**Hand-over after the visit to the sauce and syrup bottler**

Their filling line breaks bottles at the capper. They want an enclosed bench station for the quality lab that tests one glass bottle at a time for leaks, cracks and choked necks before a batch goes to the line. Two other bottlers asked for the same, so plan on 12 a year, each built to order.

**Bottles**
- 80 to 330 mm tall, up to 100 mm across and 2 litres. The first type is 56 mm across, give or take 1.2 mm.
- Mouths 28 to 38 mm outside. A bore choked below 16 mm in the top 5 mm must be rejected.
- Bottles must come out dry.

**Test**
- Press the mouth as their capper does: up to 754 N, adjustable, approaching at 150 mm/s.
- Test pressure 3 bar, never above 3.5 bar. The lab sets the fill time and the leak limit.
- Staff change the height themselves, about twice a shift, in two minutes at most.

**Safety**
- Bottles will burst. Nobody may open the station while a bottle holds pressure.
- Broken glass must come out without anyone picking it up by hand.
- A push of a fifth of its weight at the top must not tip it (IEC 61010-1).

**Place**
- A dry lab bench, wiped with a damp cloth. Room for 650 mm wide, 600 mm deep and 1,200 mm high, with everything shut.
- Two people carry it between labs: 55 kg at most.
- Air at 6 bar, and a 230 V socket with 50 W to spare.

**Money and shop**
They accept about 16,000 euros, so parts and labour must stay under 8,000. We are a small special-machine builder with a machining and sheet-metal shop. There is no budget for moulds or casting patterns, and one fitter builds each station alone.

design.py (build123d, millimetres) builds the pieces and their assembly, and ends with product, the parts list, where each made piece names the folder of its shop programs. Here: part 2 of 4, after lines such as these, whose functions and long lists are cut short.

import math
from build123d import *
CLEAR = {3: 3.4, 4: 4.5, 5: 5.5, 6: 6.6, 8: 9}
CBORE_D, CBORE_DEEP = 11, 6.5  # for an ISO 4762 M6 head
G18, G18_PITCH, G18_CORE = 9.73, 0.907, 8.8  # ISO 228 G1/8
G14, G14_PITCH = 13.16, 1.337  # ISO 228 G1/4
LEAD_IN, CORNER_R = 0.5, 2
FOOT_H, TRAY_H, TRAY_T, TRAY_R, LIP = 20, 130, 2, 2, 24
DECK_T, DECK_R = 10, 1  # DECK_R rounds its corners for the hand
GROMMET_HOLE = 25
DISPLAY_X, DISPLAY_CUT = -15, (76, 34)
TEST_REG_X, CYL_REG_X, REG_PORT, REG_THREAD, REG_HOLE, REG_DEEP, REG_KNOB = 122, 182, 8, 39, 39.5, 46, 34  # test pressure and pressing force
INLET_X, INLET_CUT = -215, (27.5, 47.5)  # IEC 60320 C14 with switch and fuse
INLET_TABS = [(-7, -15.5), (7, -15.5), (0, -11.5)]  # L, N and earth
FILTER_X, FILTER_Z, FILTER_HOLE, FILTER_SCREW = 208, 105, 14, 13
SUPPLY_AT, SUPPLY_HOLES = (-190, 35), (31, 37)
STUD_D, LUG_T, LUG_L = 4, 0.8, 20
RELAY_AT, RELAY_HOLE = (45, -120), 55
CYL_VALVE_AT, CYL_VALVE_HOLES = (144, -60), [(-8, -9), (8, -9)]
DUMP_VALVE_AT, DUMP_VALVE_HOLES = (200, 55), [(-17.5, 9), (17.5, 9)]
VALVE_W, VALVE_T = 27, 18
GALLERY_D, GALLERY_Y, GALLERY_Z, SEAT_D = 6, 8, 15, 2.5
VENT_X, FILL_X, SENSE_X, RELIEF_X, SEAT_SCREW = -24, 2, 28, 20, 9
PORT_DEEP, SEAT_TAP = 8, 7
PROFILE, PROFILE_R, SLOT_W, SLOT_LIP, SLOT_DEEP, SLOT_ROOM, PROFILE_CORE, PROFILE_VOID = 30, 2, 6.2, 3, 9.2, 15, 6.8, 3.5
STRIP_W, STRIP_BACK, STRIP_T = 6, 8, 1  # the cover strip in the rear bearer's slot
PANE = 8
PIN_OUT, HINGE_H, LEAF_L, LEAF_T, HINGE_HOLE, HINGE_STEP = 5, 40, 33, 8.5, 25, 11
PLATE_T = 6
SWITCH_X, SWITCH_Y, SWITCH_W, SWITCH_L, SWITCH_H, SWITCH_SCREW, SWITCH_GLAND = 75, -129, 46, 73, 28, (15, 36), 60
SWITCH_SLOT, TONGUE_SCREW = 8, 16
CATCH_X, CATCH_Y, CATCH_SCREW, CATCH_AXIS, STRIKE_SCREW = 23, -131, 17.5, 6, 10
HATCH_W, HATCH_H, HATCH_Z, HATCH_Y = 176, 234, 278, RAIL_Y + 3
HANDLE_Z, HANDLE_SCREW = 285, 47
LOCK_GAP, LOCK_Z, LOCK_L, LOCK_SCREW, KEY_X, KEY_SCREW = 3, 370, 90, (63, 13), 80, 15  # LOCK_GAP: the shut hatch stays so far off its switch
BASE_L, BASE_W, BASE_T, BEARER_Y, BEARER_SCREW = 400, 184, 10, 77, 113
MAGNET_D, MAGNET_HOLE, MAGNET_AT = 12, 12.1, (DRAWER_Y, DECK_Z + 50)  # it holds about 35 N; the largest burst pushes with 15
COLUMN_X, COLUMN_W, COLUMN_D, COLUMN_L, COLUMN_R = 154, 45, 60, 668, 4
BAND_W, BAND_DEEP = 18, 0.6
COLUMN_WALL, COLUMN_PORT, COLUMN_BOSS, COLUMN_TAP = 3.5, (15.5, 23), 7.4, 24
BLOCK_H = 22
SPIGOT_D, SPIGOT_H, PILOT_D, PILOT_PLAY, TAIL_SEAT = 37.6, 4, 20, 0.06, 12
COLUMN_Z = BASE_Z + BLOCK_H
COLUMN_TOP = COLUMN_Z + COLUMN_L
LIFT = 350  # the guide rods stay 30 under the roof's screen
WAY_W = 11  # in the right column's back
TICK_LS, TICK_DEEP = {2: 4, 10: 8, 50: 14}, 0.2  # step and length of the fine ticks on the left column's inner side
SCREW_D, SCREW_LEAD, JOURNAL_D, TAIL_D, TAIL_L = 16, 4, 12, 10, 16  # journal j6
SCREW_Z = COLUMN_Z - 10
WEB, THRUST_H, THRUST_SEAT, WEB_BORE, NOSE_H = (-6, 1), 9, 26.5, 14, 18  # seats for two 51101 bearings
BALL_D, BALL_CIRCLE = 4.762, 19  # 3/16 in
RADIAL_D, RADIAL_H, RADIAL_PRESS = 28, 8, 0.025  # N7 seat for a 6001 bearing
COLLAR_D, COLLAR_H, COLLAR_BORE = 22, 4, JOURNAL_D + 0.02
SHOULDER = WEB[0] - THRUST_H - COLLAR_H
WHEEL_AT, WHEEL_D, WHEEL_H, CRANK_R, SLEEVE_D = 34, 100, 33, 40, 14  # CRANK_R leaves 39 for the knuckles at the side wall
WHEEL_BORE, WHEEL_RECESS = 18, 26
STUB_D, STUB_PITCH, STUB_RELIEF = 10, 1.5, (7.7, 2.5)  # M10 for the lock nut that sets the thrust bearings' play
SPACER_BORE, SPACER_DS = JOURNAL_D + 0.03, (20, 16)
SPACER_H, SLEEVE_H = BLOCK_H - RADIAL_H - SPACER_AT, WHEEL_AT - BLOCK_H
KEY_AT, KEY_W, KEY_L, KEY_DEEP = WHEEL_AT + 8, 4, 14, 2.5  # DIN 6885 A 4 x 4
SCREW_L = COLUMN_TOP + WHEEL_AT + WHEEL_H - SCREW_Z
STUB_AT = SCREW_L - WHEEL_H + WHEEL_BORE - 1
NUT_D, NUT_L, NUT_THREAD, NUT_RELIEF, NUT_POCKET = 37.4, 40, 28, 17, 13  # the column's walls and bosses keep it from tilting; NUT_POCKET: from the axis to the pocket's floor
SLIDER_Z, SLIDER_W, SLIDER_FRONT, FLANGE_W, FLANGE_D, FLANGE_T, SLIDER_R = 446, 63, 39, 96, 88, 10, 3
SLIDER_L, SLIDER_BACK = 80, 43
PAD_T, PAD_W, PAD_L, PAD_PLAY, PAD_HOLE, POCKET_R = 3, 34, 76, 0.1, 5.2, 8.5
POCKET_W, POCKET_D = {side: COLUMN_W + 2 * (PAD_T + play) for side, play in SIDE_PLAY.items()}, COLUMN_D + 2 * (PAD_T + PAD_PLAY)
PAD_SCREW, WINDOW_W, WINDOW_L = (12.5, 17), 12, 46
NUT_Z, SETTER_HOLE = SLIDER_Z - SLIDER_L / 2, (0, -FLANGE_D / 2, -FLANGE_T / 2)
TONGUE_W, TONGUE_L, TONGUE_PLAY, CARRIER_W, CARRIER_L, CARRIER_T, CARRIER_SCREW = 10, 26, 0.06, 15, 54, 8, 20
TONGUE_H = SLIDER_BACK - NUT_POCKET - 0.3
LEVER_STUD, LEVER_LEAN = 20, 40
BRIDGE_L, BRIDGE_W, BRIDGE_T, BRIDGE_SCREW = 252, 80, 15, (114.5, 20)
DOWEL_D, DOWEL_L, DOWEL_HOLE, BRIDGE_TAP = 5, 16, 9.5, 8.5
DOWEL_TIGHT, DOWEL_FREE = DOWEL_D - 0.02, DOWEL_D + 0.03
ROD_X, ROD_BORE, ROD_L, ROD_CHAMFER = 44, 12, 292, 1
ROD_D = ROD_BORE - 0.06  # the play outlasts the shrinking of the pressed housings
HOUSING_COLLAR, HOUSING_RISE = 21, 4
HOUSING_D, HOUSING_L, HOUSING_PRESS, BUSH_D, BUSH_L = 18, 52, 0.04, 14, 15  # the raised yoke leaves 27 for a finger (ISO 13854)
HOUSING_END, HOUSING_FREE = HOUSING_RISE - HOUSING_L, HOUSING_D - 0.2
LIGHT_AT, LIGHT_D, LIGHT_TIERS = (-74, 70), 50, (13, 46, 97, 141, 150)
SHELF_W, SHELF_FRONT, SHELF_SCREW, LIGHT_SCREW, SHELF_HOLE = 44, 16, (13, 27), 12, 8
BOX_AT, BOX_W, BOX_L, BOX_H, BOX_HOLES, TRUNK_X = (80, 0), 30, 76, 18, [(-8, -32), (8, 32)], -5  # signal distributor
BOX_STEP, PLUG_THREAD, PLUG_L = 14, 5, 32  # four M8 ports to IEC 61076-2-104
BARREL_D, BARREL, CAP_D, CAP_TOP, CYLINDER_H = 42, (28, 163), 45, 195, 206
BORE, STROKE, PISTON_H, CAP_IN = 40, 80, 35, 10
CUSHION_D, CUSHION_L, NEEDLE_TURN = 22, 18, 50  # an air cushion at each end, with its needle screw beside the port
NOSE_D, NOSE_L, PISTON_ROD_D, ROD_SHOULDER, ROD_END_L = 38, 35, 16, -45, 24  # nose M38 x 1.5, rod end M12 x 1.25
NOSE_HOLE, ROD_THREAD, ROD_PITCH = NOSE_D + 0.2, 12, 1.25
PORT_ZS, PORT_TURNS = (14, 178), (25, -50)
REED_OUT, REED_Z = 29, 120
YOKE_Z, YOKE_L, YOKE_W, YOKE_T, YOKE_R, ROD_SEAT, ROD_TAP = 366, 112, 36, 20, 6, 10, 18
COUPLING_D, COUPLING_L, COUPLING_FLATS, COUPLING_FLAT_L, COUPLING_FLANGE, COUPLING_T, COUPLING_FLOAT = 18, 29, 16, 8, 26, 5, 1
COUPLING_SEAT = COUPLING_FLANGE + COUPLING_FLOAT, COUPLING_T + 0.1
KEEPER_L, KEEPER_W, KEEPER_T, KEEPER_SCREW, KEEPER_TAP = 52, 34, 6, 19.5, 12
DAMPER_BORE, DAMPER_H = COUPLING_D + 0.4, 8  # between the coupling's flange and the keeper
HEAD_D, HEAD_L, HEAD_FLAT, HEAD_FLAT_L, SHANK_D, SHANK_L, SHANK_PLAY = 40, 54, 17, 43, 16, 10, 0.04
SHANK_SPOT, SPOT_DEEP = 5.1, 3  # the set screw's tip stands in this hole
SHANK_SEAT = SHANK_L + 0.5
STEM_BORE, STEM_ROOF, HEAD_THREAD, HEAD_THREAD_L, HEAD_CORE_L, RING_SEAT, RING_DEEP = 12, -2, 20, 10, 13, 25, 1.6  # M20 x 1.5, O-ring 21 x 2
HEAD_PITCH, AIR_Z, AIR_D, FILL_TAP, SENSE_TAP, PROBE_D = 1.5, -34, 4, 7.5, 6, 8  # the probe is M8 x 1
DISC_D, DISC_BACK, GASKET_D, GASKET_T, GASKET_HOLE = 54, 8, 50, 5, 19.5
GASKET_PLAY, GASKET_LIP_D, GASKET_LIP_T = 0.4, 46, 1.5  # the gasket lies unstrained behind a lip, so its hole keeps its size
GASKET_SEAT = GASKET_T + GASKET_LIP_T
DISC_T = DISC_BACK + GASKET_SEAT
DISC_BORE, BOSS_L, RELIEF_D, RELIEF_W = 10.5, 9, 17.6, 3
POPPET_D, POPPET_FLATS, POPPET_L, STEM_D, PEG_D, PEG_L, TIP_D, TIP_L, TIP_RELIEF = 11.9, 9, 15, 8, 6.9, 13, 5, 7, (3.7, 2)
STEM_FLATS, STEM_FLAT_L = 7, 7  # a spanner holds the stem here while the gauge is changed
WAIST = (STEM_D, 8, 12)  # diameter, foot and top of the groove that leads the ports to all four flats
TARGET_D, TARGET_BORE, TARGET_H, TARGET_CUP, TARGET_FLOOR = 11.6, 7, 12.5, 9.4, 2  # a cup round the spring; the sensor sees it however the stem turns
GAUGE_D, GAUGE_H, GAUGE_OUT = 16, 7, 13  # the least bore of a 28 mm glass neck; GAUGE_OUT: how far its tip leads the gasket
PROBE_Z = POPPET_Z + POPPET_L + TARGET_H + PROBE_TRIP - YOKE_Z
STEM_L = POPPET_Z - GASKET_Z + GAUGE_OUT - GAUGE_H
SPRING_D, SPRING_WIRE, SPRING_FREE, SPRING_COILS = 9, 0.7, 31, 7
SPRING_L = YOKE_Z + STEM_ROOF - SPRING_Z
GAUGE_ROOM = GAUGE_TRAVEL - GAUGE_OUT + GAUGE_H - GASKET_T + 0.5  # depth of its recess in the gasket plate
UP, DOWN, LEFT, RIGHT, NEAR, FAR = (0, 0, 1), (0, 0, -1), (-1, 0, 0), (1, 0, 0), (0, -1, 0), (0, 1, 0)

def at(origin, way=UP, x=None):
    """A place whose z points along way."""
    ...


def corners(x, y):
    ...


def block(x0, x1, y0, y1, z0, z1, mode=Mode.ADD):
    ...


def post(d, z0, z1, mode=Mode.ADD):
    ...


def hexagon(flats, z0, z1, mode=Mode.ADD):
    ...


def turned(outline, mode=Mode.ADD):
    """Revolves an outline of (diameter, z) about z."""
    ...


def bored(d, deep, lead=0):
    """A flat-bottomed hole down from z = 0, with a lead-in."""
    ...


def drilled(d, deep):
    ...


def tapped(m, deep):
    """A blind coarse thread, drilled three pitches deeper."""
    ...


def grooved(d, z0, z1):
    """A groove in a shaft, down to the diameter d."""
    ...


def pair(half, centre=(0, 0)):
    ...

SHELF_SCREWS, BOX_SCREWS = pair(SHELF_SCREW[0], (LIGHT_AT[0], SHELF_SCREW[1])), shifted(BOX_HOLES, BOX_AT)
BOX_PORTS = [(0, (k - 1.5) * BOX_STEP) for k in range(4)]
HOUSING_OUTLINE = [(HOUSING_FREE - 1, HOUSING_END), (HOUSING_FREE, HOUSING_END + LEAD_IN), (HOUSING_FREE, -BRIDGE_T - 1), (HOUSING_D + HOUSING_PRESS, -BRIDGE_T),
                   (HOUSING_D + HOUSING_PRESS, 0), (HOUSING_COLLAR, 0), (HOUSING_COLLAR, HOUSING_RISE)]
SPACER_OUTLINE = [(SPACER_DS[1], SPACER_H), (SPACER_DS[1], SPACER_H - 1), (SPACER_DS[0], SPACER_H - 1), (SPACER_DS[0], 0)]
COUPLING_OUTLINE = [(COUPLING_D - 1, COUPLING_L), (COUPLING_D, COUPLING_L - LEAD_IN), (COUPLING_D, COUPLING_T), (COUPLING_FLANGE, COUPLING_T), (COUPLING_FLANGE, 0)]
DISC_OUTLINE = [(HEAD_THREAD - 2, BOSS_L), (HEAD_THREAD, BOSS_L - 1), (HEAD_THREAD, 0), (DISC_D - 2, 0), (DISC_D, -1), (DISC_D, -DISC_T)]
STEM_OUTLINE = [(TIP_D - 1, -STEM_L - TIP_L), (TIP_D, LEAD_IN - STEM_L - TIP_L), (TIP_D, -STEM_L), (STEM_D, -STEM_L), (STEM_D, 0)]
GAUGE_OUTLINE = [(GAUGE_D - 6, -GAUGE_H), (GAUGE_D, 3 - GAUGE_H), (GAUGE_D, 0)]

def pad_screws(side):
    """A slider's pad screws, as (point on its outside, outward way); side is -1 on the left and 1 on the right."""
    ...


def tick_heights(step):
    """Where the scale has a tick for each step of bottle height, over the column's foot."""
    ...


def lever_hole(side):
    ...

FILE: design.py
# ---- Columns and lead screw ----

def column_section():
    with BuildSketch() as cavity:
        Rectangle(COLUMN_W - 2 * COLUMN_WALL, COLUMN_D - 2 * COLUMN_WALL)
        with GridLocations(COLUMN_W, COLUMN_D, 2, 2):
            RectangleRounded(COLUMN_W - 2 * (COLUMN_PORT[0] - COLUMN_BOSS), COLUMN_D - 2 * (COLUMN_PORT[1] - COLUMN_BOSS), 4, mode=Mode.SUBTRACT)
    with BuildSketch() as section:
        RectangleRounded(COLUMN_W, COLUMN_D, COLUMN_R)
        add(cavity.sketch, mode=Mode.SUBTRACT)
        with GridLocations(0, COLUMN_D, 1, 2):
            Rectangle(BAND_W, 2 * BAND_DEEP, mode=Mode.SUBTRACT)
        with GridLocations(COLUMN_W, 0, 2, 1):
            Rectangle(2 * BAND_DEEP, BAND_W, mode=Mode.SUBTRACT)
        with Locations(*corners(*COLUMN_PORT)):
            Circle(5 / 2, mode=Mode.SUBTRACT)
    return section.sketch


def column():
    extrude(column_section(), amount=COLUMN_L)
    with Locations(*[at((x, y, z), way) for x, y in corners(*COLUMN_PORT) for z, way in ((0, DOWN), (COLUMN_L, UP))]):
        bored(6, COLUMN_TAP)


def make_screw_column():
    with BuildPart() as tube:
        column()
        with BuildSketch(Plane.XZ):  # the carrier's way; its ends stop the bridge
            with Locations((0, NUT_Z - COLUMN_Z + LIFT / 2)):
                SlotOverall(LIFT + TONGUE_L, WAY_W, rotation=90)
        extrude(amount=-COLUMN_D, mode=Mode.SUBTRACT)
    return tube.part


def make_guide_column():
    """Its scale faces whoever stands at the handwheel. Sighted along the bridge's top, it gives the bottle's nominal height."""
    face = COLUMN_W / 2 - BAND_DEEP
    with BuildPart() as tube:
        column()
        for step, length in TICK_LS.items():
            with BuildSketch(Plane.XZ):
                with Locations(*[(face, z) for z in tick_heights(step)]):
                    RegularPolygon(TICK_DEEP, 4)
            extrude(amount=length / 2, both=True, mode=Mode.SUBTRACT)
    return tube.part


def end_block():
    with BuildSketch() as outline:
        RectangleRounded(COLUMN_W, COLUMN_D, COLUMN_R)
    extrude(outline.sketch, amount=BLOCK_H)


def spigot(d, h):
    """A pilot that stands up from z = 0."""
    turned([(0, 0), (d, 0), (d, h - LEAD_IN), (d - 2 * LEAD_IN, h), (0, h)])


def make_foot_block():
    with BuildPart() as foot:
        end_block()
        with Locations((0, 0, BLOCK_H)):
            spigot(SPIGOT_D, SPIGOT_H)
        with Locations(at((0, 0, 0), DOWN)):
            spigot(PILOT_D - PILOT_PLAY, SPIGOT_H)
        with Locations((0, 0, BLOCK_H + SPIGOT_H)):
            bored(TAIL_SEAT, BLOCK_H + 2 * SPIGOT_H, LEAD_IN)  # H7 for the lead screw's bush
        with Locations(*corners(*COLUMN_PORT)):
            Hole(CLEAR[6] / 2)
    return foot.part


def make_cap_block():
    with BuildPart() as cap:
        end_block()
        with Locations(at((0, 0, 0), DOWN)):
            spigot(SPIGOT_D, SPIGOT_H)
        with Locations(*[(x, y, BLOCK_H) for x, y in corners(*COLUMN_PORT)]):
            CounterBoreHole(CLEAR[6] / 2, CBORE_D / 2, CBORE_DEEP)
    return cap.part


def make_bearing_block():
    with BuildPart() as housing:
        end_block()
        with Locations(at((0, 0, 0), DOWN)):
            spigot(SPIGOT_D, NOSE_H)
        with Locations(*[(x, y, BLOCK_H) for x, y in corners(*COLUMN_PORT)]):
            CounterBoreHole(CLEAR[6] / 2, CBORE_D / 2, CBORE_DEEP)
        with Locations((0, 0, BLOCK_H)):
            bored(RADIAL_D - RADIAL_PRESS, RADIAL_H, LEAD_IN)
            bored(THRUST_SEAT, BLOCK_H - WEB[1])
        with Locations(at((0, 0, -NOSE_H), DOWN)):
            bored(THRUST_SEAT, NOSE_H + WEB[0], LEAD_IN)
        Hole(WEB_BORE / 2)
    return housing.part


def lead_screw_ends():
    """The outlines of tail and journal, each from its end."""
    tail, shoulder = TAIL_D - 0.04, COLUMN_TOP - SCREW_Z + SHOULDER
    return ([(tail - 1, 0), (tail, LEAD_IN), (tail, TAIL_L), (SCREW_D - 5, TAIL_L), (SCREW_D, TAIL_L + 2.5)],
            [(STUB_D - 2, SCREW_L), (STUB_D, SCREW_L - 1), (STUB_D, STUB_AT), (JOURNAL_D - 1, STUB_AT), (JOURNAL_D, STUB_AT - LEAD_IN), (JOURNAL_D, shoulder), (SCREW_D, shoulder)])


def make_lead_screw():
    top, (tail, journal) = COLUMN_TOP - SCREW_Z, lead_screw_ends()
    with BuildPart() as screw:
        turned([(0, 0), *tail, *journal[::-1], (0, SCREW_L)])
        grooved(STUB_RELIEF[0], STUB_AT, STUB_AT + STUB_RELIEF[1])
        with BuildSketch(Plane.XZ.offset(KEY_DEEP - JOURNAL_D / 2)):
            with Locations((0, top + KEY_AT)):
                SlotOverall(KEY_L, KEY_W, rotation=90)
        extrude(amount=-KEY_W, mode=Mode.SUBTRACT)
    return screw.part


def make_thrust_collar():
    with BuildPart() as collar:
        post(COLLAR_D, -COLLAR_H, 0)
        with Locations(at((0, 0, -COLLAR_H), DOWN)):
            bored(COLLAR_BORE, COLLAR_H, LEAD_IN)
    return collar.part


def make_bearing_spacer():
    """Its wide end bears on the thrust washer, its narrow end on the radial bearing's inner ring."""
    with BuildPart() as spacer:
        turned([(0, SPACER_H), *SPACER_OUTLINE, (0, 0)])
        Hole(SPACER_BORE / 2)
    return spacer.part


def make_wheel_sleeve():
    with BuildPart() as sleeve:
        post(SLEEVE_D, 0, SLEEVE_H)
        Hole(SPACER_BORE / 2)
    return sleeve.part


def make_lead_nut():
    with BuildPart() as nut:
        Cylinder(NUT_D / 2, NUT_L)
        chamfer(nut.edges().group_by(Axis.Z)[-1], 1)
        Hole(SCREW_D / 2)
        with Locations((0, 0, NUT_L / 2)):
            bored(NUT_RELIEF, NUT_L - NUT_THREAD)
        with BuildSketch(Plane.XZ.offset(-NUT_POCKET)):  # it drives the carrier's tongue, which keeps it from turning
            SlotOverall(TONGUE_L, TONGUE_W, rotation=90)
        extrude(amount=-NUT_D, mode=Mode.SUBTRACT)
    return nut.part


def make_nut_carrier():
    with BuildPart() as carrier:
        with BuildSketch():
            RectangleRounded(CARRIER_L, CARRIER_W, CORNER_R)
        extrude(amount=-CARRIER_T)
        with BuildSketch():
            SlotOverall(TONGUE_L - TONGUE_PLAY, TONGUE_W - TONGUE_PLAY)
        extrude(amount=TONGUE_H)
        chamfer(carrier.edges().group_by(Axis.Z)[-1], LEAD_IN)
        with Locations(*pair(CARRIER_SCREW)):
            Hole(CLEAR[5] / 2)
    return carrier.part


# ---- Bridge ----

def slider(side):
    """A sleeve under a flange; the origin is the middle of the flange's top."""
    with BuildSketch() as flange:
        RectangleRounded(FLANGE_W, FLANGE_D, SLIDER_R)
    extrude(flange.sketch, amount=-FLANGE_T)
    with BuildSketch() as sleeve:
        with Locations((0, (SLIDER_BACK - SLIDER_FRONT) / 2)):
            RectangleRounded(SLIDER_W, SLIDER_FRONT + SLIDER_BACK, SLIDER_R)
    extrude(sleeve.sketch, amount=-SLIDER_L)
    with BuildSketch() as pocket:
        RectangleRounded(POCKET_W[side], POCKET_D, POCKET_R)
    extrude(pocket.sketch, amount=-SLIDER_L, mode=Mode.SUBTRACT)
    with BuildSketch(Plane.XZ) as window:
        with Locations((0, -SLIDER_L / 2)):
            SlotOverall(WINDOW_L, WINDOW_W, rotation=90)
    extrude(window.sketch, amount=SLIDER_FRONT, mode=Mode.SUBTRACT)
    with Locations(*[at(*screw) for screw in pad_screws(side)]):
        bored(5, 12)
    with Locations(at(lever_hole(side), FAR)):
        bored(6, 12)
    with Locations(at(SETTER_HOLE, NEAR)):
        bored(4, 12)  # a set screw with thread locker takes up the front pad's wear
    inner = -side * (COLUMN_X - BRIDGE_SCREW[0])
    with Locations((inner, -BRIDGE_SCREW[1]), (inner, BRIDGE_SCREW[1])):
        bored(6, FLANGE_T)
    with Locations((inner, 0)):
        bored(DOWEL_TIGHT, FLANGE_T, LEAD_IN)


def make_left_slider():
    with BuildPart() as sleeve:
        slider(-1)
    return sleeve.part


def make_right_slider():
    with BuildPart() as sleeve:
        slider(1)
        with BuildSketch(Plane.XZ):
            with Locations((0, -SLIDER_L / 2)):
                SlotOverall(TONGUE_L, TONGUE_W, rotation=90)
        extrude(amount=-SLIDER_BACK, mode=Mode.SUBTRACT)
        with Locations(*[at((0, SLIDER_BACK, z - SLIDER_L / 2), FAR) for z in (-CARRIER_SCREW, CARRIER_SCREW)]):
            bored(5, 12)
    return sleeve.part


def make_pad():
    """In acetal, faced to suit the column; in brass, it is the brake plate that the clamp lever bears on."""
    with BuildPart() as pad:
        with BuildSketch():
            RectangleRounded(PAD_W, PAD_L, CORNER_R)
            SlotOverall(WINDOW_L, WINDOW_W, rotation=90, mode=Mode.SUBTRACT)
            with Locations(*corners(*PAD_SCREW)[::2]):
                Circle(PAD_HOLE / 2, mode=Mode.SUBTRACT)
        extrude(amount=PAD_T / 2, both=True)
    return pad.part


def make_bridge():
    with BuildPart() as bridge:
        with BuildSketch():
            RectangleRounded(BRIDGE_L, BRIDGE_W, CORNER_R)
        extrude(amount=BRIDGE_T)
        with Locations((0, 0, BRIDGE_T)):
            bored(NOSE_HOLE, BRIDGE_T, LEAD_IN)
            with Locations(*pair(ROD_X)):
                bored(HOUSING_D, BRIDGE_T, LEAD_IN)
        with Locations(*corners(*BRIDGE_SCREW)):
            Hole(CLEAR[6] / 2)
        with Locations(*[at((x, y, 0), DOWN) for x, y in pair(BRIDGE_SCREW[0])]):
            drilled(DOWEL_FREE, DOWEL_HOLE)
        with Locations(*[at((x, y, 0), DOWN) for x, y in SHELF_SCREWS + BOX_SCREWS]):
            tapped(4, BRIDGE_TAP)
    return bridge.part


def make_bush_housing():
    """The collar's underside is z = 0; only the length within the bridge is a press fit."""
    with BuildPart() as housing:
        turned([(0, HOUSING_END), *HOUSING_OUTLINE, (0, HOUSING_RISE)])
        with Locations((0, 0, HOUSING_RISE), at((0, 0, HOUSING_END), DOWN)):
            bored(BUSH_D, HOUSING_L / 2, LEAD_IN)
    return housing.part


def make_lamp_shelf():
    """The origin is under the stack light."""
    front = SHELF_FRONT - LIGHT_AT[1]
    with BuildPart() as shelf:
        with BuildSketch() as flat:
            Circle(SHELF_W / 2)
            Rectangle(SHELF_W, -front, align=(Align.CENTER, Align.MAX))
            fillet(flat.vertices().group_by(Axis.Y)[0], 3)
        extrude(amount=-PLATE_T)
        Hole(SHELF_HOLE / 2)
        with Locations(*pair(LIGHT_SCREW), *pair(SHELF_SCREW[0], (0, SHELF_SCREW[1] - LIGHT_AT[1]))):
            Hole(CLEAR[4] / 2)
    return shelf.part


# ---- Yoke and test head ----

def make_guide_rod():
    with BuildPart() as rod:
        post(ROD_D, 0, ROD_L)
        chamfer(rod.edges().filter_by(GeomType.CIRCLE), ROD_CHAMFER)
        with Locations(at((0, 0, 0), DOWN)):
            tapped(6, ROD_TAP)
    return rod.part


def make_yoke():
    with BuildPart() as yoke:
        with BuildSketch():
            RectangleRounded(YOKE_L, YOKE_W, YOKE_R)
        extrude(amount=YOKE_T)
        with Locations((0, 0, YOKE_T)):
            bored(*COUPLING_SEAT, LEAD_IN)
            with Locations(*pair(ROD_X)):
                bored(ROD_BORE, ROD_SEAT, LEAD_IN)
                Hole(CLEAR[6] / 2)
            with Locations(*pair(KEEPER_SCREW)):
                tapped(4, KEEPER_TAP)
        with Locations(at((0, 0, 0), DOWN)):
            bored(SHANK_D, SHANK_SEAT, LEAD_IN)
        with Locations(at((0, -YOKE_W / 2, SHANK_L / 2), NEAR)):
            bored(5, YOKE_W / 2)
    return yoke.part


def make_coupling():
    """Screws on the piston rod; its flange floats in the yoke, under damper and keeper."""
    with BuildPart() as coupling:
        turned([(0, COUPLING_L), *COUPLING_OUTLINE, (0, 0)])
        Hole(ROD_THREAD / 2)
        with Locations((0, 0, COUPLING_L)):
            with GridLocations(0, COUPLING_FLATS + 4, 1, 2):
                Box(COUPLING_D, 4, 2 * COUPLING_FLAT_L, mode=Mode.SUBTRACT)  # spanner flats
    return coupling.part


def make_damper():
    """Polyurethane of 90 Shore A. When a bottle breaks and the piston meets its end, yoke and head run on into this ring, which gives 2 mm."""
    with BuildPart() as ring:
        post(COUPLING_FLANGE, 0, DAMPER_H)
        Hole(DAMPER_BORE / 2)
    return ring.part


def make_keeper():
    with BuildPart() as keeper:
        with BuildSketch():
            RectangleRounded(KEEPER_L, KEEPER_W, 4)
        extrude(amount=KEEPER_T)
        Hole((COUPLING_D + COUPLING_FLOAT) / 2)
        with Locations(*pair(KEEPER_SCREW)):
            Hole(CLEAR[4] / 2)
    return keeper.part


def make_head_body():
    """Fill port at the back, sensing port on the left, the gauge's sensor on the right."""
    with BuildPart() as body:
        post(HEAD_D, -HEAD_L, 0)
        spigot(SHANK_D - SHANK_PLAY, SHANK_L)
        with Locations(at((0, -SHANK_D / 2, SHANK_L / 2), NEAR)):
            bored(SHANK_SPOT, SPOT_DEEP)  # the set screw locks the head and clocks its ports
        with PolarLocations(0, 3, angular_range=270):
            block(HEAD_FLAT, HEAD_D, -HEAD_FLAT, HEAD_FLAT, -HEAD_FLAT_L, 0, Mode.SUBTRACT)
        with Locations(at((0, 0, -HEAD_L), DOWN)):
            bored(STEM_BORE, HEAD_L + STEM_ROOF)
            bored(HEAD_THREAD - HEAD_PITCH, HEAD_CORE_L)
            bored(HEAD_THREAD, HEAD_THREAD_L)
            bored(RING_SEAT, RING_DEEP)
        with Locations(at((0, HEAD_FLAT, AIR_Z), FAR)):
            bored(G18, FILL_TAP)
            bored(G18_CORE, HEAD_FLAT - 3)
        with Locations(at((-HEAD_FLAT, 0, AIR_Z), LEFT)):
            bored(5, SENSE_TAP)
            bored(4.2, HEAD_FLAT)
        with Locations(at((HEAD_FLAT, 0, PROBE_Z), RIGHT)):
            bored(PROBE_D, HEAD_FLAT)
    return body.part


def make_gasket_plate():
    with BuildPart() as plate:
        turned([(0, BOSS_L), *DISC_OUTLINE, (0, -DISC_T)])
        grooved(RELIEF_D, 0, RELIEF_W)
        with Locations(at((0, 0, -DISC_T), DOWN)):
            bored(GASKET_LIP_D, GASKET_SEAT, LEAD_IN)
            post(GASKET_D + GASKET_PLAY, -GASKET_SEAT, -GASKET_LIP_T, Mode.SUBTRACT)  # the gasket is folded and sprung into this groove
            bored(GASKET_HOLE, GASKET_SEAT + GAUGE_ROOM)  # the gauge goes back into this
        Hole(DISC_BORE / 2)
    return plate.part


def make_gasket():
    with BuildPart() as gasket:
        post(GASKET_D, 0, GASKET_T)
        Hole(GASKET_HOLE / 2)
    return gasket.part


def make_stem():
    """Air passes the four flats of its poppet. The corners guide it, and so does the round land over the waist, which lengthens the sensor's target."""
    with BuildPart() as stem:
        post(POPPET_D, 0, WAIST[1])
        Box(POPPET_FLATS, POPPET_FLATS, 2 * POPPET_L, mode=Mode.INTERSECT)
        post(*WAIST)
        post(POPPET_D, WAIST[2], POPPET_L)
        post(PEG_D, POPPET_L, POPPET_L + PEG_L)
        turned([(0, -STEM_L - TIP_L), *STEM_OUTLINE, (0, 0)])
        grooved(TIP_RELIEF[0], -STEM_L - TIP_RELIEF[1], -STEM_L)
        with GridLocations(0, STEM_FLATS + 2, 1, 2):
            block(-STEM_D, STEM_D, -1, 1, -STEM_L, STEM_FLAT_L - STEM_L, Mode.SUBTRACT)
    return stem.part


def make_target_ring():
    with BuildPart() as ring:
        post(TARGET_D, 0, TARGET_H)
        post(TARGET_CUP, TARGET_FLOOR, TARGET_H, Mode.SUBTRACT)
        Hole(TARGET_BORE / 2)
    return ring.part


def make_neck_gauge():
    with BuildPart() as gauge:
        turned([(0, -GAUGE_H), *GAUGE_OUTLINE, (0, 0)])
        Hole(TIP_D / 2)
    return gauge.part


def make_gauge_spring():
    with BuildPart() as spring:
        post(SPRING_D, 0, SPRING_L)
        Hole(SPRING_D / 2 - SPRING_WIRE)
    return spring.part


# ---- Standard fasteners ----

def shank(m, length):
    lead = min(0.12 * m, 0.6)
    turned([(0, 0), (m, 0), (m, lead - length), (m - 2 * lead, -length), (0, -length)])


def make_cap_screw(m, length):
    with BuildPart() as screw:
        shank(m, length)
        post({3: 5.5, 4: 7, 5: 8.5, 6: 10}[m], 0, m)
        chamfer(screw.edges().group_by(Axis.Z)[-1], 0.1 * m)
        hexagon({3: 2.5, 4: 3, 5: 4, 6: 5}[m], 0.45 * m, m, Mode.SUBTRACT)
    return screw.part


def make_button_screw(m, length):
    head, high, key = {3: 5.7, 4: 7.6, 5: 9.5, 6: 10.5, 8: 14}[m], 0.55 * m, {3: 2, 4: 2.5, 5: 3, 6: 4, 8: 5}[m]
    with BuildPart() as screw:
        with BuildSketch(Plane.XZ):
            with BuildLine():
                Polyline((0.4 * m, high), (0, high), (0, 0), (head / 2, 0), (head / 2, 0.15 * high))
                RadiusArc((head / 2, 0.15 * high), (0.4 * m, high), -0.7 * head)
            make_face()
        revolve(axis=Axis.Z)
        shank(m, length)
        hexagon(key, 0.4 * high, high, Mode.SUBTRACT)
    return screw.part


def make_security_screw(m, length):
    """A pin in its socket keeps ordinary keys out, so that a tongue stays on its guard (ISO 14119)."""
    with BuildPart() as screw:
        add(make_button_screw(m, length))
        post(0.25 * m, 0, 0.5 * m)
    return screw.part


def make_hexagon_screw(m, length):
    """For the tray's underside, where only a flat spanner reaches."""
    with BuildPart() as screw:
        shank(m, length)
        hexagon({3: 5.5, 4: 7}[m], 0, 0.7 * m)
    return screw.part


def make_sunk_screw(m, length):
    with BuildPart() as screw:
        shank(m, length)
        turned([(0, 0), (2.24 * m, 0), (m, -0.62 * m), (0, -0.62 * m)])
        hexagon({4: 2.5, 5: 3}[m], -0.44 * m, 0, Mode.SUBTRACT)
    return screw.part


def make_set_screw(m, length):
    with BuildPart() as screw:
        shank(m, length)
        hexagon(m / 2, -0.6 * m, 0, Mode.SUBTRACT)
    return screw.part


def make_nut(m, flats, high):
    with BuildPart() as nut:
        hexagon(flats, 0, high)
        turned([(m, 0), (flats, 0), (1.2 * flats, 0.08 * flats), (1.2 * flats, high - 0.08 * flats), (flats, high), (m, high)], Mode.INTERSECT)
    return nut.part


def make_ring(outer, bore, high):
    """Washers, bushes, standoffs, ring nuts and bearing rings."""
    with BuildPart() as ring:
        post(outer, 0, high)
        Hole(bore / 2)
    return ring.part


def make_rail_washer():
    with BuildPart() as washer:
        post(24, 0, 2)
        fillet(washer.edges().group_by(Axis.Z)[-1], 0.4)
        Hole(8.4 / 2)
    return washer.part


def make_pin(d, length):
    with BuildPart() as pin:
        post(d, 0, length)
        chamfer(pin.edges().group_by(Axis.Z)[-1], 0.1 * d)
    return pin.part


def make_clinch_nut(m, outer, high, neck):
    with BuildPart() as nut:
        post(outer, 0, high)
        post(neck, -0.9, 0)
        Hole(m / 2)
    return nut.part


def make_slot_nut():
    with BuildPart() as nut:
        with BuildSketch(Plane.YZ.offset(-6)):
            Polygon((-5.3, 0), (-5.3, -3.2), (-3.5, -5), (3.5, -5), (5.3, -3.2), (5.3, 0), (2.95, 0), (2.95, 0.9), (-2.95, 0.9), (-2.95, 0), align=None)
        extrude(amount=17)
        with Locations((8.9, 0, -4.7)):
            Sphere(1.5)  # the sprung ball
        Hole(5 / 2)
    return nut.part

def make_lock_nut():
    with BuildPart() as nut:
        hexagon(16, 0, 8.4)
        turned([(0, 8.4), (15, 8.4), (15, 10.3), (12.8, 11.4), (0, 11.4)])  # holds the nylon ring
        Hole(STUB_D / 2)
    return nut.part


def make_spring_washer(bore, outer, high):
    """Drawn pressed flat."""
    with BuildPart() as washer:
        post(outer, 0, high)
        Hole(bore / 2)
        block(0, outer, -0.3, 0.3, 0, high, Mode.SUBTRACT)
    return washer.part


def make_key():
    with BuildPart() as key:
        with BuildSketch():
            SlotOverall(KEY_L, KEY_W)
        extrude(amount=KEY_W)
    return key.part


def make_o_ring():
    with BuildPart() as ring:
        Torus(RING_SEAT / 2 - 1, 1)
    return ring.part


# ---- Bought units: mechanics ----

def make_foot():
    with BuildPart() as foot:
        turned([(0, -2), (28, -2), (28, 0), (30, 0), (25.2, -FOOT_H), (0, -FOOT_H)])
        fillet(foot.edges().group_by(Axis.Z)[0], 1.8)
    return foot.part


def make_foot_stud():
    with BuildPart() as stud:
        post(28, -2, 0)
        post(8, 0, 20)
        chamfer(stud.edges().group_by(Axis.Z)[-1], 0.8)
    return stud.part


def make_grommet(lines):
    """Closes round each line, and keeps splinters and liquid out of the tray; its slits, by which the lines go in, are shut."""
    with BuildPart() as grommet:
        turned([(0, 2), (31, 2), (31, 0), (GROMMET_HOLE, 0), (GROMMET_HOLE, -DECK_T), (28, -DECK_T), (25, -DECK_T - 2), (0, -DECK_T - 2)])
        for place, d in lines.items():
            with Locations(place):
                Hole(d / 2)
    return grommet.part


def make_slot_cover():
    """Its face, y = 0, is flush with the profile's; its legs stand on the slot's floor, with their barbs behind the lips."""
    with BuildPart() as strip:
        block(-BASE_L / 2, BASE_L / 2, -SLOT_LIP - STRIP_T, -SLOT_LIP, -STRIP_BACK / 2, STRIP_BACK / 2)
        block(-BASE_L / 2, BASE_L / 2, -SLOT_DEEP, 0, -STRIP_W / 2, STRIP_W / 2)
        block(-BASE_L / 2, BASE_L / 2, -SLOT_DEEP, -STRIP_T, STRIP_T - STRIP_W / 2, STRIP_W / 2 - STRIP_T, Mode.SUBTRACT)
    return strip.part


def make_magnet():
    with BuildPart() as magnet:
        post(MAGNET_D, 0, PANE)
        chamfer(magnet.edges().filter_by(GeomType.CIRCLE), 0.2)
    return magnet.part


def make_cable_bush():
    with BuildPart() as bush:
        turned([(5.5, -1.2), (11, -1.2), (11, 0), (SHELF_HOLE - 0.1, 0), (SHELF_HOLE - 0.1, PLATE_T), (SHELF_HOLE + 0.8, PLATE_T), (SHELF_HOLE - 1, PLATE_T + 2), (5.5, PLATE_T + 2)])
    return bush.part


def make_tail_bush():
    with BuildPart() as bush:
        turned([(TAIL_D, 1), (18, 1), (18, 0), (12, 0), (12, -8.2), (11.1, -9), (TAIL_D, -9)])
    return bush.part


def make_thrust_washer(bore, outside):
    """Of a 51101, with its back on z = 0."""
    with BuildPart() as washer:
        post(outside, 0, (THRUST_H - 0.55 * BALL_D) / 2)
        Hole(bore / 2)
        fillet(washer.edges().filter_by(GeomType.CIRCLE).group_by(Axis.Z)[0], 0.3)
        with Locations((0, 0, THRUST_H / 2 + 0.02 * BALL_D - 0.02)):
            Torus(BALL_CIRCLE / 2, 0.52 * BALL_D, mode=Mode.SUBTRACT)
    return washer.part


def make_thrust_balls():
    with BuildPart() as balls:
        Cylinder(BALL_CIRCLE / 2 + 0.58 * BALL_D, 0.35 * BALL_D)
        Cylinder(BALL_CIRCLE / 2 - 0.58 * BALL_D, THRUST_H, mode=Mode.SUBTRACT)
        with PolarLocations(BALL_CIRCLE / 2, 11):
            Sphere(BALL_D / 2)
    return balls.part


def make_handwheel():
    with BuildPart() as wheel:
        with BuildSketch(Plane.XZ) as section:
            Polygon((0, 0), (15.5, 0), (15.5, 9), (24, 14), (WHEEL_D / 2, 19.5), (WHEEL_D / 2, WHEEL_H), (31, WHEEL_H), (27, 27), (0, 27), align=None)
            fillet(section.vertices().filter_by_position(Axis.X, 25, WHEEL_D), 2.5)
            fillet(section.vertices().sort_by_distance((24, 14, 0))[0], 20)
        revolve(axis=Axis.Z)
        with Locations(at((0, 0, 0), DOWN)):
            bored(JOURNAL_D, WHEEL_BORE, LEAD_IN)
        post(WHEEL_RECESS, WHEEL_BORE, WHEEL_H, Mode.SUBTRACT)
        block(-KEY_W / 2, KEY_W / 2, 0, JOURNAL_D / 2 + 1.8, 0, WHEEL_BORE, Mode.SUBTRACT)
        with Locations(at((0, 20, 5), FAR)):
            bored(5, 14)
        with Locations((CRANK_R, 0, WHEEL_H)):
            bored(6, 10)
    return wheel.part


def make_crank_handle():
    with BuildPart() as handle:
        turned([(0, 3), (16, 3), (18, 53), (0, 53)])
        fillet(handle.edges().group_by(Axis.Z)[-1], 2.5)
        post(10, 0, 3)
        shank(6, 8)
    return handle.part


def make_clamp_lever():
    with BuildPart() as lever:
        for x, z, wide, high in ((0, 14, 4.3, 3.5), (14, 17.5, 3.8, 3), (30, 23.5, 4.5, 3), (45, 27, 4.5, 2.8)):
            with BuildSketch(Plane((x, 0, z), x_dir=FAR, z_dir=RIGHT)):
                Ellipse(wide, high)
        loft()
        turned([(0, 0), (10, 0), (10, 4), (14, 4), (12.5, 19), (10.5, 20), (0, 20)])
        shank(6, LEVER_STUD)
    return lever.part


def cylinder_port(z):
    with Locations(at((0, CAP_D / 2, z), FAR)):
        bored(19, 2)
        bored(G14, 10)
        bored(5, 13)
    with Locations(Rot(0, 0, NEEDLE_TURN) * at((0, CAP_D / 2, z), FAR)):  # the cushion's needle screw
        bored(6, 2)
        hexagon(2.5, -4, -2, Mode.SUBTRACT)


def make_cylinder_head():
    with BuildPart() as cap:
        turned([(PISTON_ROD_D + 0.1, -NOSE_L), (NOSE_D - 2, -NOSE_L), (NOSE_D, 1 - NOSE_L), (NOSE_D, 0), (CAP_D - 1, 0), (CAP_D, LEAD_IN), (CAP_D, BARREL[0] - 1), (CAP_D - 2, BARREL[0]),
                (BORE, BARREL[0]), (BORE, BARREL[0] + CAP_IN), (CUSHION_D, BARREL[0] + CAP_IN), (CUSHION_D, 8), (PISTON_ROD_D + 0.1, 8)])
        cylinder_port(PORT_ZS[0])
    return cap.part


def make_cylinder_end():
    with BuildPart() as cap:
        turned([(0, CYLINDER_H), (40, CYLINDER_H), (42, CYLINDER_H - 1), (42, CAP_TOP + 5), (37, CAP_TOP + 4), (37, CAP_TOP), (CAP_D - 2, CAP_TOP), (CAP_D, CAP_TOP - 1), (CAP_D, BARREL[1] + 1),
                (CAP_D - 2, BARREL[1]), (BORE, BARREL[1]), (BORE, BARREL[1] - CAP_IN), (CUSHION_D, BARREL[1] - CAP_IN), (CUSHION_D, PORT_ZS[1] + 6), (0, PORT_ZS[1] + 6)])
        cylinder_port(PORT_ZS[1])
    return cap.part


def make_piston_rod():
    top = BARREL[1] - CAP_IN
    with BuildPart() as rod:
        post(BORE - 0.1, top - PISTON_H, top)
        post(CUSHION_D - 0.1, top - PISTON_H - CUSHION_L, top + CUSHION_L)
        post(PISTON_ROD_D, ROD_SHOULDER, top)
        with Locations((0, 0, ROD_SHOULDER)):
            shank(ROD_THREAD, ROD_END_L)
            with GridLocations(0, 13 + 4, 1, 2):
                block(-8, 8, -2, 2, 0, 7, Mode.SUBTRACT)  # spanner flats
    return rod.part


def make_hinge_leaf(outer):
    """The pin is the z axis; the leaf runs along x and lies on y = -PIN_OUT. The outer leaf has the two end knuckles and the pin."""
    half, split, gap = HINGE_H / 2, HINGE_H / 4, 0.1 if outer else -0.1
    with BuildPart() as leaf:
        block(PIN_OUT + 0.5, LEAF_L, -PIN_OUT, LEAF_T - PIN_OUT, -half, half)
        fillet(leaf.edges().filter_by(Axis.Y).group_by(Axis.X)[-1], 4)
        for z0, z1 in ((-half, -split - gap), (split + gap, half)) if outer else ((-split - gap, split + gap),):
            post(2 * PIN_OUT, z0, z1)
            block(0, PIN_OUT + 1, -PIN_OUT, LEAF_T - PIN_OUT, z0, z1)
        post(5 if outer else 5.1, -half, half, Mode.ADD if outer else Mode.SUBTRACT)
        with Locations(*[at((HINGE_HOLE, 0, z), FAR) for z in (-HINGE_STEP, HINGE_STEP)]):
            Hole(5 / 2)
    return leaf.part


def make_ball_catch():
    with BuildPart() as catch:
        with BuildSketch():
            SlotOverall(42, 9)
        extrude(amount=2)
        for way in (LEFT, RIGHT):
            with Locations(at((0, 0, CATCH_AXIS), way)):
                post(9, 4.5, 13.5)
                with Locations((0, 0, 5.7)):
                    Sphere(3)
        with Locations(*pair(CATCH_SCREW)):
            Hole(CLEAR[3] / 2)
    return catch.part


def make_strike():
    with BuildPart() as strike:
        with BuildSketch():
            SlotOverall(28, 8)
        extrude(amount=2)
        turned([(0, 2), (4.4, 2), (4.4, 8), (3, 10), (3, 12), (4.4, 13.5), (4.4, 14.5), (2, 16), (0, 16)])
        with Locations(*pair(STRIKE_SCREW)):
            Hole(CLEAR[3] / 2)
    return strike.part


def bow_handle():
    with BuildSketch(Plane.XZ) as side:
        Rectangle(2 * HANDLE_SCREW + 22, 36, align=(Align.CENTER, Align.MIN))
        fillet(side.vertices().group_by(Axis.Y)[-1], 14)
        RectangleRounded(2 * HANDLE_SCREW - 20, 54, 10, mode=Mode.SUBTRACT)
    extrude(side.sketch, amount=11, both=True)


def make_hatch_handle():
    with BuildPart() as handle:
        bow_handle()
        with Locations(*[(x, 0, 36) for x in (-HANDLE_SCREW, HANDLE_SCREW)]):
            CounterBoreHole(CLEAR[4] / 2, 5, 14)
    return handle.part


def make_door_handle():
    with BuildPart() as handle:
        bow_handle()
        with Locations(*[at((x, 0, 0), DOWN) for x in (-HANDLE_SCREW, HANDLE_SCREW)]):
            bored(5, 10)
    return handle.part


# ---- Bought units: air ----

def tube_socket(tube, z0, z1):
    """The end of a push-in fitting, with its release collar."""
    post(tube + 5.8, z0, z1 - 2.5)
    post(tube + 2, z0, z1)
    post(tube + 4, z1 - 1.4, z1)
    post(tube + 0.2, z1 - 12, z1, Mode.SUBTRACT)


def make_fitting(thread, flats, tube):
    long = 6 if thread > 6 else 4
    with BuildPart() as fitting:
        shank(thread, long)
        hexagon(flats, 0, 4.5)
        tube_socket(tube, 0, tube + 13)
        Hole((tube - 1.5) / 2)
    return fitting.part


def make_elbow(thread, flats, tube):
    """The tube leaves along +x, tube + 8 above the seat."""
    long, axis = (6 if thread > 6 else 4), tube + 8
    with BuildPart() as elbow:
        shank(thread, long)
        hexagon(flats, 0, 4.5)
        post(tube + 4, 0, axis + tube / 2 + 2)
        with Locations(at((0, 0, axis), RIGHT)):
            tube_socket(tube, 0, tube + 15)
            post(tube - 2, -1, 10, Mode.SUBTRACT)
        post(tube - 1.5, -long, axis + 1, Mode.SUBTRACT)
    return elbow.part


def make_cylinder_fitting(check):
    """An elbow for 6 mm tube with a 4 mm socket on its axis: the tee's branch, or the check valve's pilot. A button at the valve's back lets the lower chamber's air out."""
    top = 28 if check else 17
    with BuildPart() as fitting:
        add(make_elbow(G14, 16, 6))
        if check:
            turned([(10, 4.5), (16, 4.5), (16, top), (0, top), (0, 17), (10, 17)])
            with Locations(at((0, 0, 14), RIGHT)):
                post(4, 0, 10, Mode.SUBTRACT)
            with Locations(at((0, 0, 14), LEFT)):
                post(7, 3.5, 10)
                post(5, 10, 13)
        tube_socket(4, top, top + 17)
        if not check:
            post(2.5, 12, top + 6, Mode.SUBTRACT)
    return fitting.part


def make_flow_control():
    """An elbow with a needle on its axis."""
    with BuildPart() as control:
        add(make_elbow(G18, 13, 6))
        with Locations((0, 0, 19)):
            hexagon(8, 0, 2.5)
            post(4, 0, 7)
            post(8, 7, 11)
    return control.part


def make_line_filter():
    with BuildPart() as strainer:
        shank(G18, 6)
        hexagon(17, 0, 6)
        turned([(0, 6), (16, 6), (16, 26), (12, 28), (0, 28)])
        tube_socket(6, 28, 45)
        Hole(4.5 / 2)
    return strainer.part


def make_y_fitting():
    with BuildPart() as fitting:
        shank(G18, 6)
        hexagon(13, 0, 4.5)
        block(-12.5, 12.5, -6.2, 6.2, 4.5, 14)
        with Locations(*pair(6.2)):
            tube_socket(6, 10, 30)
            post(4, 7, 20, Mode.SUBTRACT)
        post(4.5, -6, 8, Mode.SUBTRACT)
        block(-8.5, 8.5, -2.5, 2.5, 6.5, 10.5, Mode.SUBTRACT)
    return fitting.part


def make_port_insert(d, high):
    """Silencer, relief valve or transducer on a G1/8 port."""
    with BuildPart() as insert:
        shank(G18, 6)
        hexagon(max(12, d), 0, 5)
        post(d - 1, 0, high)
        chamfer(insert.edges().group_by(Axis.Z)[-1], 1)
        post(4, -6, 4, Mode.SUBTRACT)
    return insert.part


def spool_valve(length, outlets, inlets, holes, coils):
    """Lies on its side: outlets at +y, supply and exhausts at -y; pilot, coil and plug at each end that coils names, 1 for +x."""
    end, half = length / 2, VALVE_W / 2
    block(-end, end, -half, half, 0, VALVE_T)
    block(-end - 5, end, 0.5 - half, half - 0.5, 0.3, VALVE_T - 0.3)
    for side in coils:
        block(*sorted((side * end, side * (end + 38))), 0.5 - half, half - 0.5, 0.3, VALVE_T - 0.3)
        block(*sorted((side * (end + 13), side * (end + 38))), 0, half + 25, 1, VALVE_T - 1)
        with Locations(at((side * (end + 34), half + 14, VALVE_T / 2), (side, 0, 0))):
            post(13, 0, 12)
            post(5, 2, 12, Mode.SUBTRACT)
    with Locations(*[at((x, half, VALVE_T / 2), FAR) for x in outlets], *[at((x, -half, VALVE_T / 2), NEAR) for x in inlets]):
        bored(G18, PORT_DEEP)
    with Locations(*holes):
        Hole(3.3 / 2)


def make_cylinder_valve():
    with BuildPart() as valve:
        spool_valve(80, (-9.5, 9.5), (-16, 0, 16), CYL_VALVE_HOLES, (-1, 1))
    return valve.part


def make_dump_valve():
    with BuildPart() as valve:
        spool_valve(44, (0,), (-8, 8), DUMP_VALVE_HOLES, (1,))
    return valve.part


def make_seat_valve():
    """Flange-mounted, with its own seals over two ports."""
    with BuildPart() as valve:
        Box(25, 25, 10, align=(Align.CENTER, Align.CENTER, Align.MIN))
        block(-5.5, 5.5, -12, 12, 10, 40)
        post(8, 40, 46)
        with Locations(*pair(SEAT_SCREW)):
            Hole(CLEAR[3] / 2)
        with GridLocations(0, 2 * GALLERY_Y, 1, 2):
            post(SEAT_D, 0, 5, Mode.SUBTRACT)
    return valve.part


def make_regulator():
    """Its gauge sits in its knob."""
    with BuildPart() as regulator:
        block(-21, 21, -21, 21, -REG_DEEP, -TRAY_T)
        post(REG_THREAD, -TRAY_T, 8)
        turned([(0, 8), (37, 8), (36, REG_KNOB - 1), (34, REG_KNOB), (0, REG_KNOB)])
        post(31, REG_KNOB - 3, REG_KNOB, Mode.SUBTRACT)
        with Locations(*[at((x, 0, 6 - REG_DEEP), DOWN) for x in (-REG_PORT, REG_PORT)]):
            tube_socket(6, 0, 16)
    return regulator.part


def make_regulator_dial():
    with BuildPart() as dial:
        post(31, 0, 1)
        with PolarLocations(12.5, 13, -45, 270, endpoint=True):  # a tick each half bar
            block(-1.5, 1.5, -0.3, 0.3, 0.7, 1, Mode.SUBTRACT)
        post(4, 1, 2)
        with Locations(Rot(0, 0, 225)):
            block(0, 10.5, -0.5, 0.5, 1, 1.8)  # the pointer, at rest
    return dial.part


def make_filter_regulator():
    with BuildPart() as unit:
        block(-20, 20, -20, 20, 0, 40)
        with Locations(at((0, 0, 20), FAR)):
            turned([(0, 42), (26, 42), (28, 20), (32, -20), (32, -62), (22, -72), (8, -72), (8, -80), (0, -80)])  # knob and bowl
        post(28, 40, 50)  # gauge
        with Locations(at((-20, 0, 20), LEFT)):
            post(22, 0, 10)  # lockable shut-off sleeve
            tube_socket(8, 0, 26)
        with Locations(at((0, 0, 0), DOWN)):
            tube_socket(6, 0, 14)
            with Locations(*pair(FILTER_SCREW)):
                bored(4, 10)
    return unit.part


# ---- Bought units: electrics ----

def lock_release():
    """A sunk spindle, by which a key frees the tongue when the power is off"""
    bored(8, 3)
    hexagon(4, -3, -0.5)


def make_door_switch():
    """The origin is the middle of its front edge, where the tongue goes in."""
    half = SWITCH_W / 2
    with BuildPart() as switch:
        block(-half, half, 0, SWITCH_L, 0, SWITCH_H)
        chamfer(switch.edges().filter_by(Axis.Z).group_by(Axis.Y)[-1], 5)
        fillet(switch.edges().group_by(Axis.Z)[-1], 1.5)
        block(-half, half, 22, 23.5, SWITCH_H - 1.5, SWITCH_H, Mode.SUBTRACT)  # seam between head and cover
        block(-15, 15, 44, 64, SWITCH_H - 0.4, SWITCH_H, Mode.SUBTRACT)  # label field
        with Locations(*pair(7.5)):
            block(-7, 7, 0, 30, SWITCH_SLOT - 1.6, SWITCH_SLOT + 1.6, Mode.SUBTRACT)
        block(-2, 2, 0, 30, SWITCH_SLOT - 1.6, SWITCH_SLOT + 1.6, Mode.SUBTRACT)
        with Locations(*pair(6.5, (0, 8))):
            block(-4.5, 4.5, -1.6, 1.6, SWITCH_H - 2, SWITCH_H, Mode.SUBTRACT)  # the plugged entry from above
        with Locations(*[(x, SWITCH_SCREW[1], SWITCH_H) for x in (-SWITCH_SCREW[0], SWITCH_SCREW[0])]):
            CounterBoreHole(CLEAR[4] / 2, 4, 4)
        with Locations(at((half, SWITCH_GLAND - 2, SWITCH_H / 2), RIGHT)):
            bored(16, 10)
        with Locations(*[(x, SWITCH_L - 7, SWITCH_H) for x in (6 - half, half - 6)]):  # the cover's screws
            bored(6, 1.5)
            post(5, -1.5, -0.3)
            block(-2.5, 2.5, -0.4, 0.4, -1, 0, Mode.SUBTRACT)
        with Locations(at((0, SWITCH_L, SWITCH_H / 2), FAR)):
            lock_release()
    return switch.part


def make_hatch_switch():
    with BuildPart() as switch:
        with BuildSketch() as outline:
            Rectangle(LOCK_L, 44, align=(Align.MIN, Align.CENTER))
            chamfer(outline.vertices().group_by(Axis.X)[-1], 7)
            with Locations((40, -30), (40, 30)):
                Circle(15, mode=Mode.SUBTRACT)
        extrude(amount=SWITCH_H)
        block(9, 10.5, -22, 22, SWITCH_H - 1.5, SWITCH_H, Mode.SUBTRACT)  # seam between head and cover
        block(20, 52, -12, 12, SWITCH_H - 0.4, SWITCH_H, Mode.SUBTRACT)  # label field
        block(0, 30, -12.5, 12.5, 19.4, 22.6, Mode.SUBTRACT)
        with Locations(*[(LOCK_SCREW[0], y, SWITCH_H) for y in (-LOCK_SCREW[1], LOCK_SCREW[1])]):
            CounterBoreHole(CLEAR[4] / 2, 4, 6)
        with Locations(at((LOCK_L, 0, SWITCH_H / 2), RIGHT)):
            bored(16, 10)
        with Locations(at((LOCK_L - 15, -22, SWITCH_H / 2), NEAR)):
            lock_release()
    return switch.part


def make_gland():
    with BuildPart() as gland:
        turned([(0, -8), (16, -8), (16, 18), (12, 22), (0, 22)])
        hexagon(20, 0, 4)
        hexagon(19, 7, 17)
        Hole(6.2 / 2)
    return gland.part


def make_tongue_holder():
    with BuildPart() as holder:
        with BuildSketch():
            SlotOverall(46, 14)
        extrude(amount=10)
        with Locations((-TONGUE_SCREW, 0, 10), (TONGUE_SCREW, 0, 10)):
            CounterBoreHole(CLEAR[4] / 2, 4, 2)
    return holder.part


def make_door_tongue():
    with BuildPart() as tongue:
        with BuildSketch(Plane.XZ) as fork:
            with Locations(*pair(6.5, (0, 10))):
                Rectangle(9, 28, align=(Align.CENTER, Align.MIN))
            fillet(fork.vertices().group_by(Axis.Y)[-1], 3)
            with Locations(*pair(6.5, (0, 24))):
                SlotOverall(23, 5, rotation=90, mode=Mode.SUBTRACT)
            with Locations((0, 10)):
                Rectangle(22, 2, align=(Align.CENTER, Align.MIN))
        extrude(amount=1, both=True)
    return tongue.part


def make_hatch_tongue():
    with BuildPart() as tongue:
        block(-5, HATCH_W / 2 - KEY_X, -22, 22, 0, 14)
        block(0, 38, -11, 11, 8, 10)
        block(28, 34, -6, 6, 8, 10, Mode.SUBTRACT)
        with Locations((0, -KEY_SCREW, 14), (0, KEY_SCREW, 14)):
            CounterBoreHole(CLEAR[4] / 2, 4, 2)
    return tongue.part


def make_light_base():
    with BuildPart() as base:
        turned([(0, 0), (36, 0), (36, LIGHT_TIERS[0]), (LIGHT_D - 5, LIGHT_TIERS[0]), (LIGHT_D - 1, LIGHT_TIERS[0] + 3), (LIGHT_D - 1, LIGHT_TIERS[1]), (0, LIGHT_TIERS[1])])
        with Locations(at((0, 0, 0), DOWN)):
            bored(SHELF_HOLE + 2, 12)
            with Locations(*pair(LIGHT_SCREW)):
                bored(4, 9)
    return base.part


def make_light_tier(high):
    with BuildPart() as tier:
        post(LIGHT_D, 0, high)
        with Locations((0, 0, high / 2)):
            with PolarLocations(LIGHT_D / 2 + 1.4, 24):
                Cylinder(2, high - 6, mode=Mode.SUBTRACT)  # the lens's flutes
    return tier.part


def make_light_cap():
    with BuildPart() as cap:
        post(LIGHT_D, 0, LIGHT_TIERS[4] - LIGHT_TIERS[3])
        fillet(cap.edges().group_by(Axis.Z)[-1], 3)
    return cap.part


def make_switch_band():
    with BuildPart() as band:
        post(BARREL_D + 0.8, 24, 30)
        Hole(BARREL_D / 2)
    return band.part


def make_switch_holder():
    """Sits on the cylinder's barrel at +x, hooked over its band."""
    with BuildPart() as holder:
        block(BARREL_D / 2 - 1, REED_OUT + 6, -6, 6, 0, 31)
        fillet(holder.edges().filter_by(Axis.Z).group_by(Axis.X)[-1], 3)
        post(BARREL_D + 0.8, 24, 30, Mode.SUBTRACT)
        Hole(BARREL_D / 2)
        with Locations((REED_OUT, 0)):
            Hole(7.94 / 2)  # a land 4 long grips the 8 mm switch
            post(8.1, 0, 24, Mode.SUBTRACT)
            post(8.1, 28, 31, Mode.SUBTRACT)
    return holder.part


def make_cylinder_switch():
    with BuildPart() as switch:
        turned([(0, 30), (8, 30), (8, -44), (6, -46), (5, -53), (0, -53)])
        with Locations(*[at((0, 4, z), FAR) for z in (-10, -25)]):
            bored(4, 0.8)  # the lamp's windows
    return switch.part


def make_distributor():
    """The ports look down from z = 0; the trunk cable leaves at +y."""
    with BuildPart() as box:
        with BuildSketch():
            RectangleRounded(BOX_W, BOX_L, 3)
        extrude(amount=BOX_H)
        with Locations(at((TRUNK_X, BOX_L / 2, BOX_H / 2), FAR)):
            post(10, 0, 8)
        with Locations(*[at((x, y, 0), DOWN) for x, y in BOX_PORTS]):
            bored(8, PLUG_THREAD + 1)
        with Locations(*BOX_HOLES):
            Hole(CLEAR[4] / 2)
    return box.part


def make_lead_plug():
    with BuildPart() as plug:
        shank(8, PLUG_THREAD)
        turned([(0, 0), (10, 0), (10, 8), (7, 8), (7, 9), (9, 9), (9, PLUG_L - 8), (6, PLUG_L), (0, PLUG_L)])
    return plug.part


def make_sensor(d, length):
    """A threaded barrel; it looks along -z from z = 0."""
    with BuildPart() as sensor:
        turned([(0, 0), (d, 0), (d, length - 6), (d - 2, length - 6), (d - 3, length), (0, length)])
    return sensor.part


def make_power_supply():
    """Five screw terminals at +x: L, N, earth, 0 V, 24 V."""
    with BuildPart() as supply:
        block(-49.5, 32.5, -41, 41, 0, 30)
        block(-49.5, 49.5, -41, 41, 0, 2)
        block(32.5, 47.5, -38.75, 10.25, 0, 25)
        with Locations((-8.5, 0, 30)):
            with GridLocations(8, 8, 8, 8):
                Box(4, 4, 2, mode=Mode.SUBTRACT)
        with Locations(*corners(*SUPPLY_HOLES[::-1])):
            post(3, -1, 3, Mode.SUBTRACT)
    return supply.part


def make_safety_relay():
    with BuildPart() as relay:
        block(-49.5, 49.5, -11.25, 11.25, 0, 62)
        block(-30, 30, -11.25, 11.25, 0, 88)
        block(-RELAY_HOLE - 6, RELAY_HOLE + 6, -8, 8, 0, 4)
        with Locations(*pair(RELAY_HOLE)):
            Hole(CLEAR[4] / 2)
    return relay.part


def snap_in_case(cut, deep):
    """A flange on the panel, a case through it, and a catch at each side behind it."""
    block(-cut[0] / 2 - 1.75, cut[0] / 2 + 1.75, -cut[1] / 2 - 2, cut[1] / 2 + 2, 0, 3)
    with BuildSketch() as case:
        RectangleRounded(cut[0] - 0.4, cut[1] - 0.4, 2)
    extrude(case.sketch, amount=-deep)
    with BuildSketch(Plane.XZ) as catches:
        Trapezoid(cut[0] + 1.4, 7, 80, align=(Align.CENTER, Align.MIN), rotation=180)
    extrude(Pos(0, 0, -TRAY_T - 0.05) * catches.sketch, amount=4, both=True)


def make_mains_inlet():
    with BuildPart() as inlet:
        snap_in_case(INLET_CUT, 24)
        block(-12.3, 12.3, -21.8, -5.2, -13.5, 3, Mode.SUBTRACT)
        with Locations(*INLET_TABS):
            block(-1, 1, -2, 2, -14, 1)
            block(-0.4, 0.4, -2.4, 2.4, -32, -23)
        block(-11.5, 11.5, -3.2, 3.8, 3, 3.6)  # fuse drawer
        block(-9, 9, 8, 20, 3, 6)  # rocker
    return inlet.part


def make_inlet_boot():
    """Drawn unstretched; it is pulled over the inlet's case, and covers the live tabs; the origin is the inlet's."""
    with BuildPart() as boot:
        with BuildSketch(Plane.XY.offset(-12)):
            RectangleRounded(INLET_CUT[0] + 2, INLET_CUT[1] + 2, 3.2)
        extrude(amount=-26)
        with BuildSketch(Plane.XY.offset(-12)):
            RectangleRounded(INLET_CUT[0] - 1.8, INLET_CUT[1] - 1.8, 1.3)
        extrude(amount=-24.5, mode=Mode.SUBTRACT)
        with Locations(*INLET_TABS):
            Hole(3 / 2)
    return boot.part


def make_display():
    with BuildPart() as display:
        snap_in_case(DISPLAY_CUT, 16)
        block(-32, 32, -3, 13, 2.4, 3, Mode.SUBTRACT)
        with GridLocations(16, 0, 4, 1):
            block(-5, 5, -14, -7, 3, 4)  # the keys set fill time and leak limit
    return display.part


def make_push_button():
    with BuildPart() as button:
        turned([(0, -13), (22, -13), (22, 0), (29.5, 0), (29.5, 10), (27.5, 11), (23, 11), (23, 9), (22, 9), (22, 11), (0, 11)])
    return button.part


def make_stop_button():
    with BuildPart() as button:
        turned([(0, -13), (22, -13), (22, 0), (29.5, 0), (29.5, 11), (18, 11), (18, 20), (40, 20), (40, 39), (0, 39)])
        fillet(button.edges().group_by(Axis.Z)[-1], 9)
    return button.part


def make_button_contacts(blocks):
    with BuildPart() as contacts:
        post(29, -19, -TRAY_T)
        block(-5 * blocks, 5 * blocks, -19, 19, -47, -19)
        post(22, -14, 0, Mode.SUBTRACT)
    return contacts.part


def make_ring_terminal():
    with BuildPart() as terminal:
        post(8, 0, LUG_T)
        block(0, 9, -2, 2, 0, LUG_T)
        block(8, LUG_L, -2.2, 2.2, 0, 4.4)
        Hole(4.3 / 2)
    return terminal.part


# ---- Words for the product's description ----

def copies(name, last, first=1):
    return [f"{name}-{k}" for k in range(first, last + 1)]


def each(names, count=1):
    return [copy for name in names.split(", ") for copy in copies(name, count)]


def point(place, x=0, y=0, z=0):
    return tuple(round(v, 2) for v in (place * Pos(x, y, z)).position)


def toward(place):
    return [round(v, 4) for v in Plane(place).z_dir]


def put(names, way=UP, travel=30):
    return {"put": names.split(", ") if isinstance(names, str) else names, "from": list(way), "travel": travel}


def put_by(names, *moves):
    return {"put": names.split(", ") if isinstance(names, str) else names, "path": [list(move) for move in moves]}


def put_along(name, places, travel, first=1):
    """Steps that bring each copy in along its own axis."""
    ways = {}
    for copy, place in zip(copies(name, first + len(places) - 1, first), places):
        ways.setdefault(tuple(toward(place)), []).append(copy)
    return [put(names, way, travel) for way, names in ways.items()]
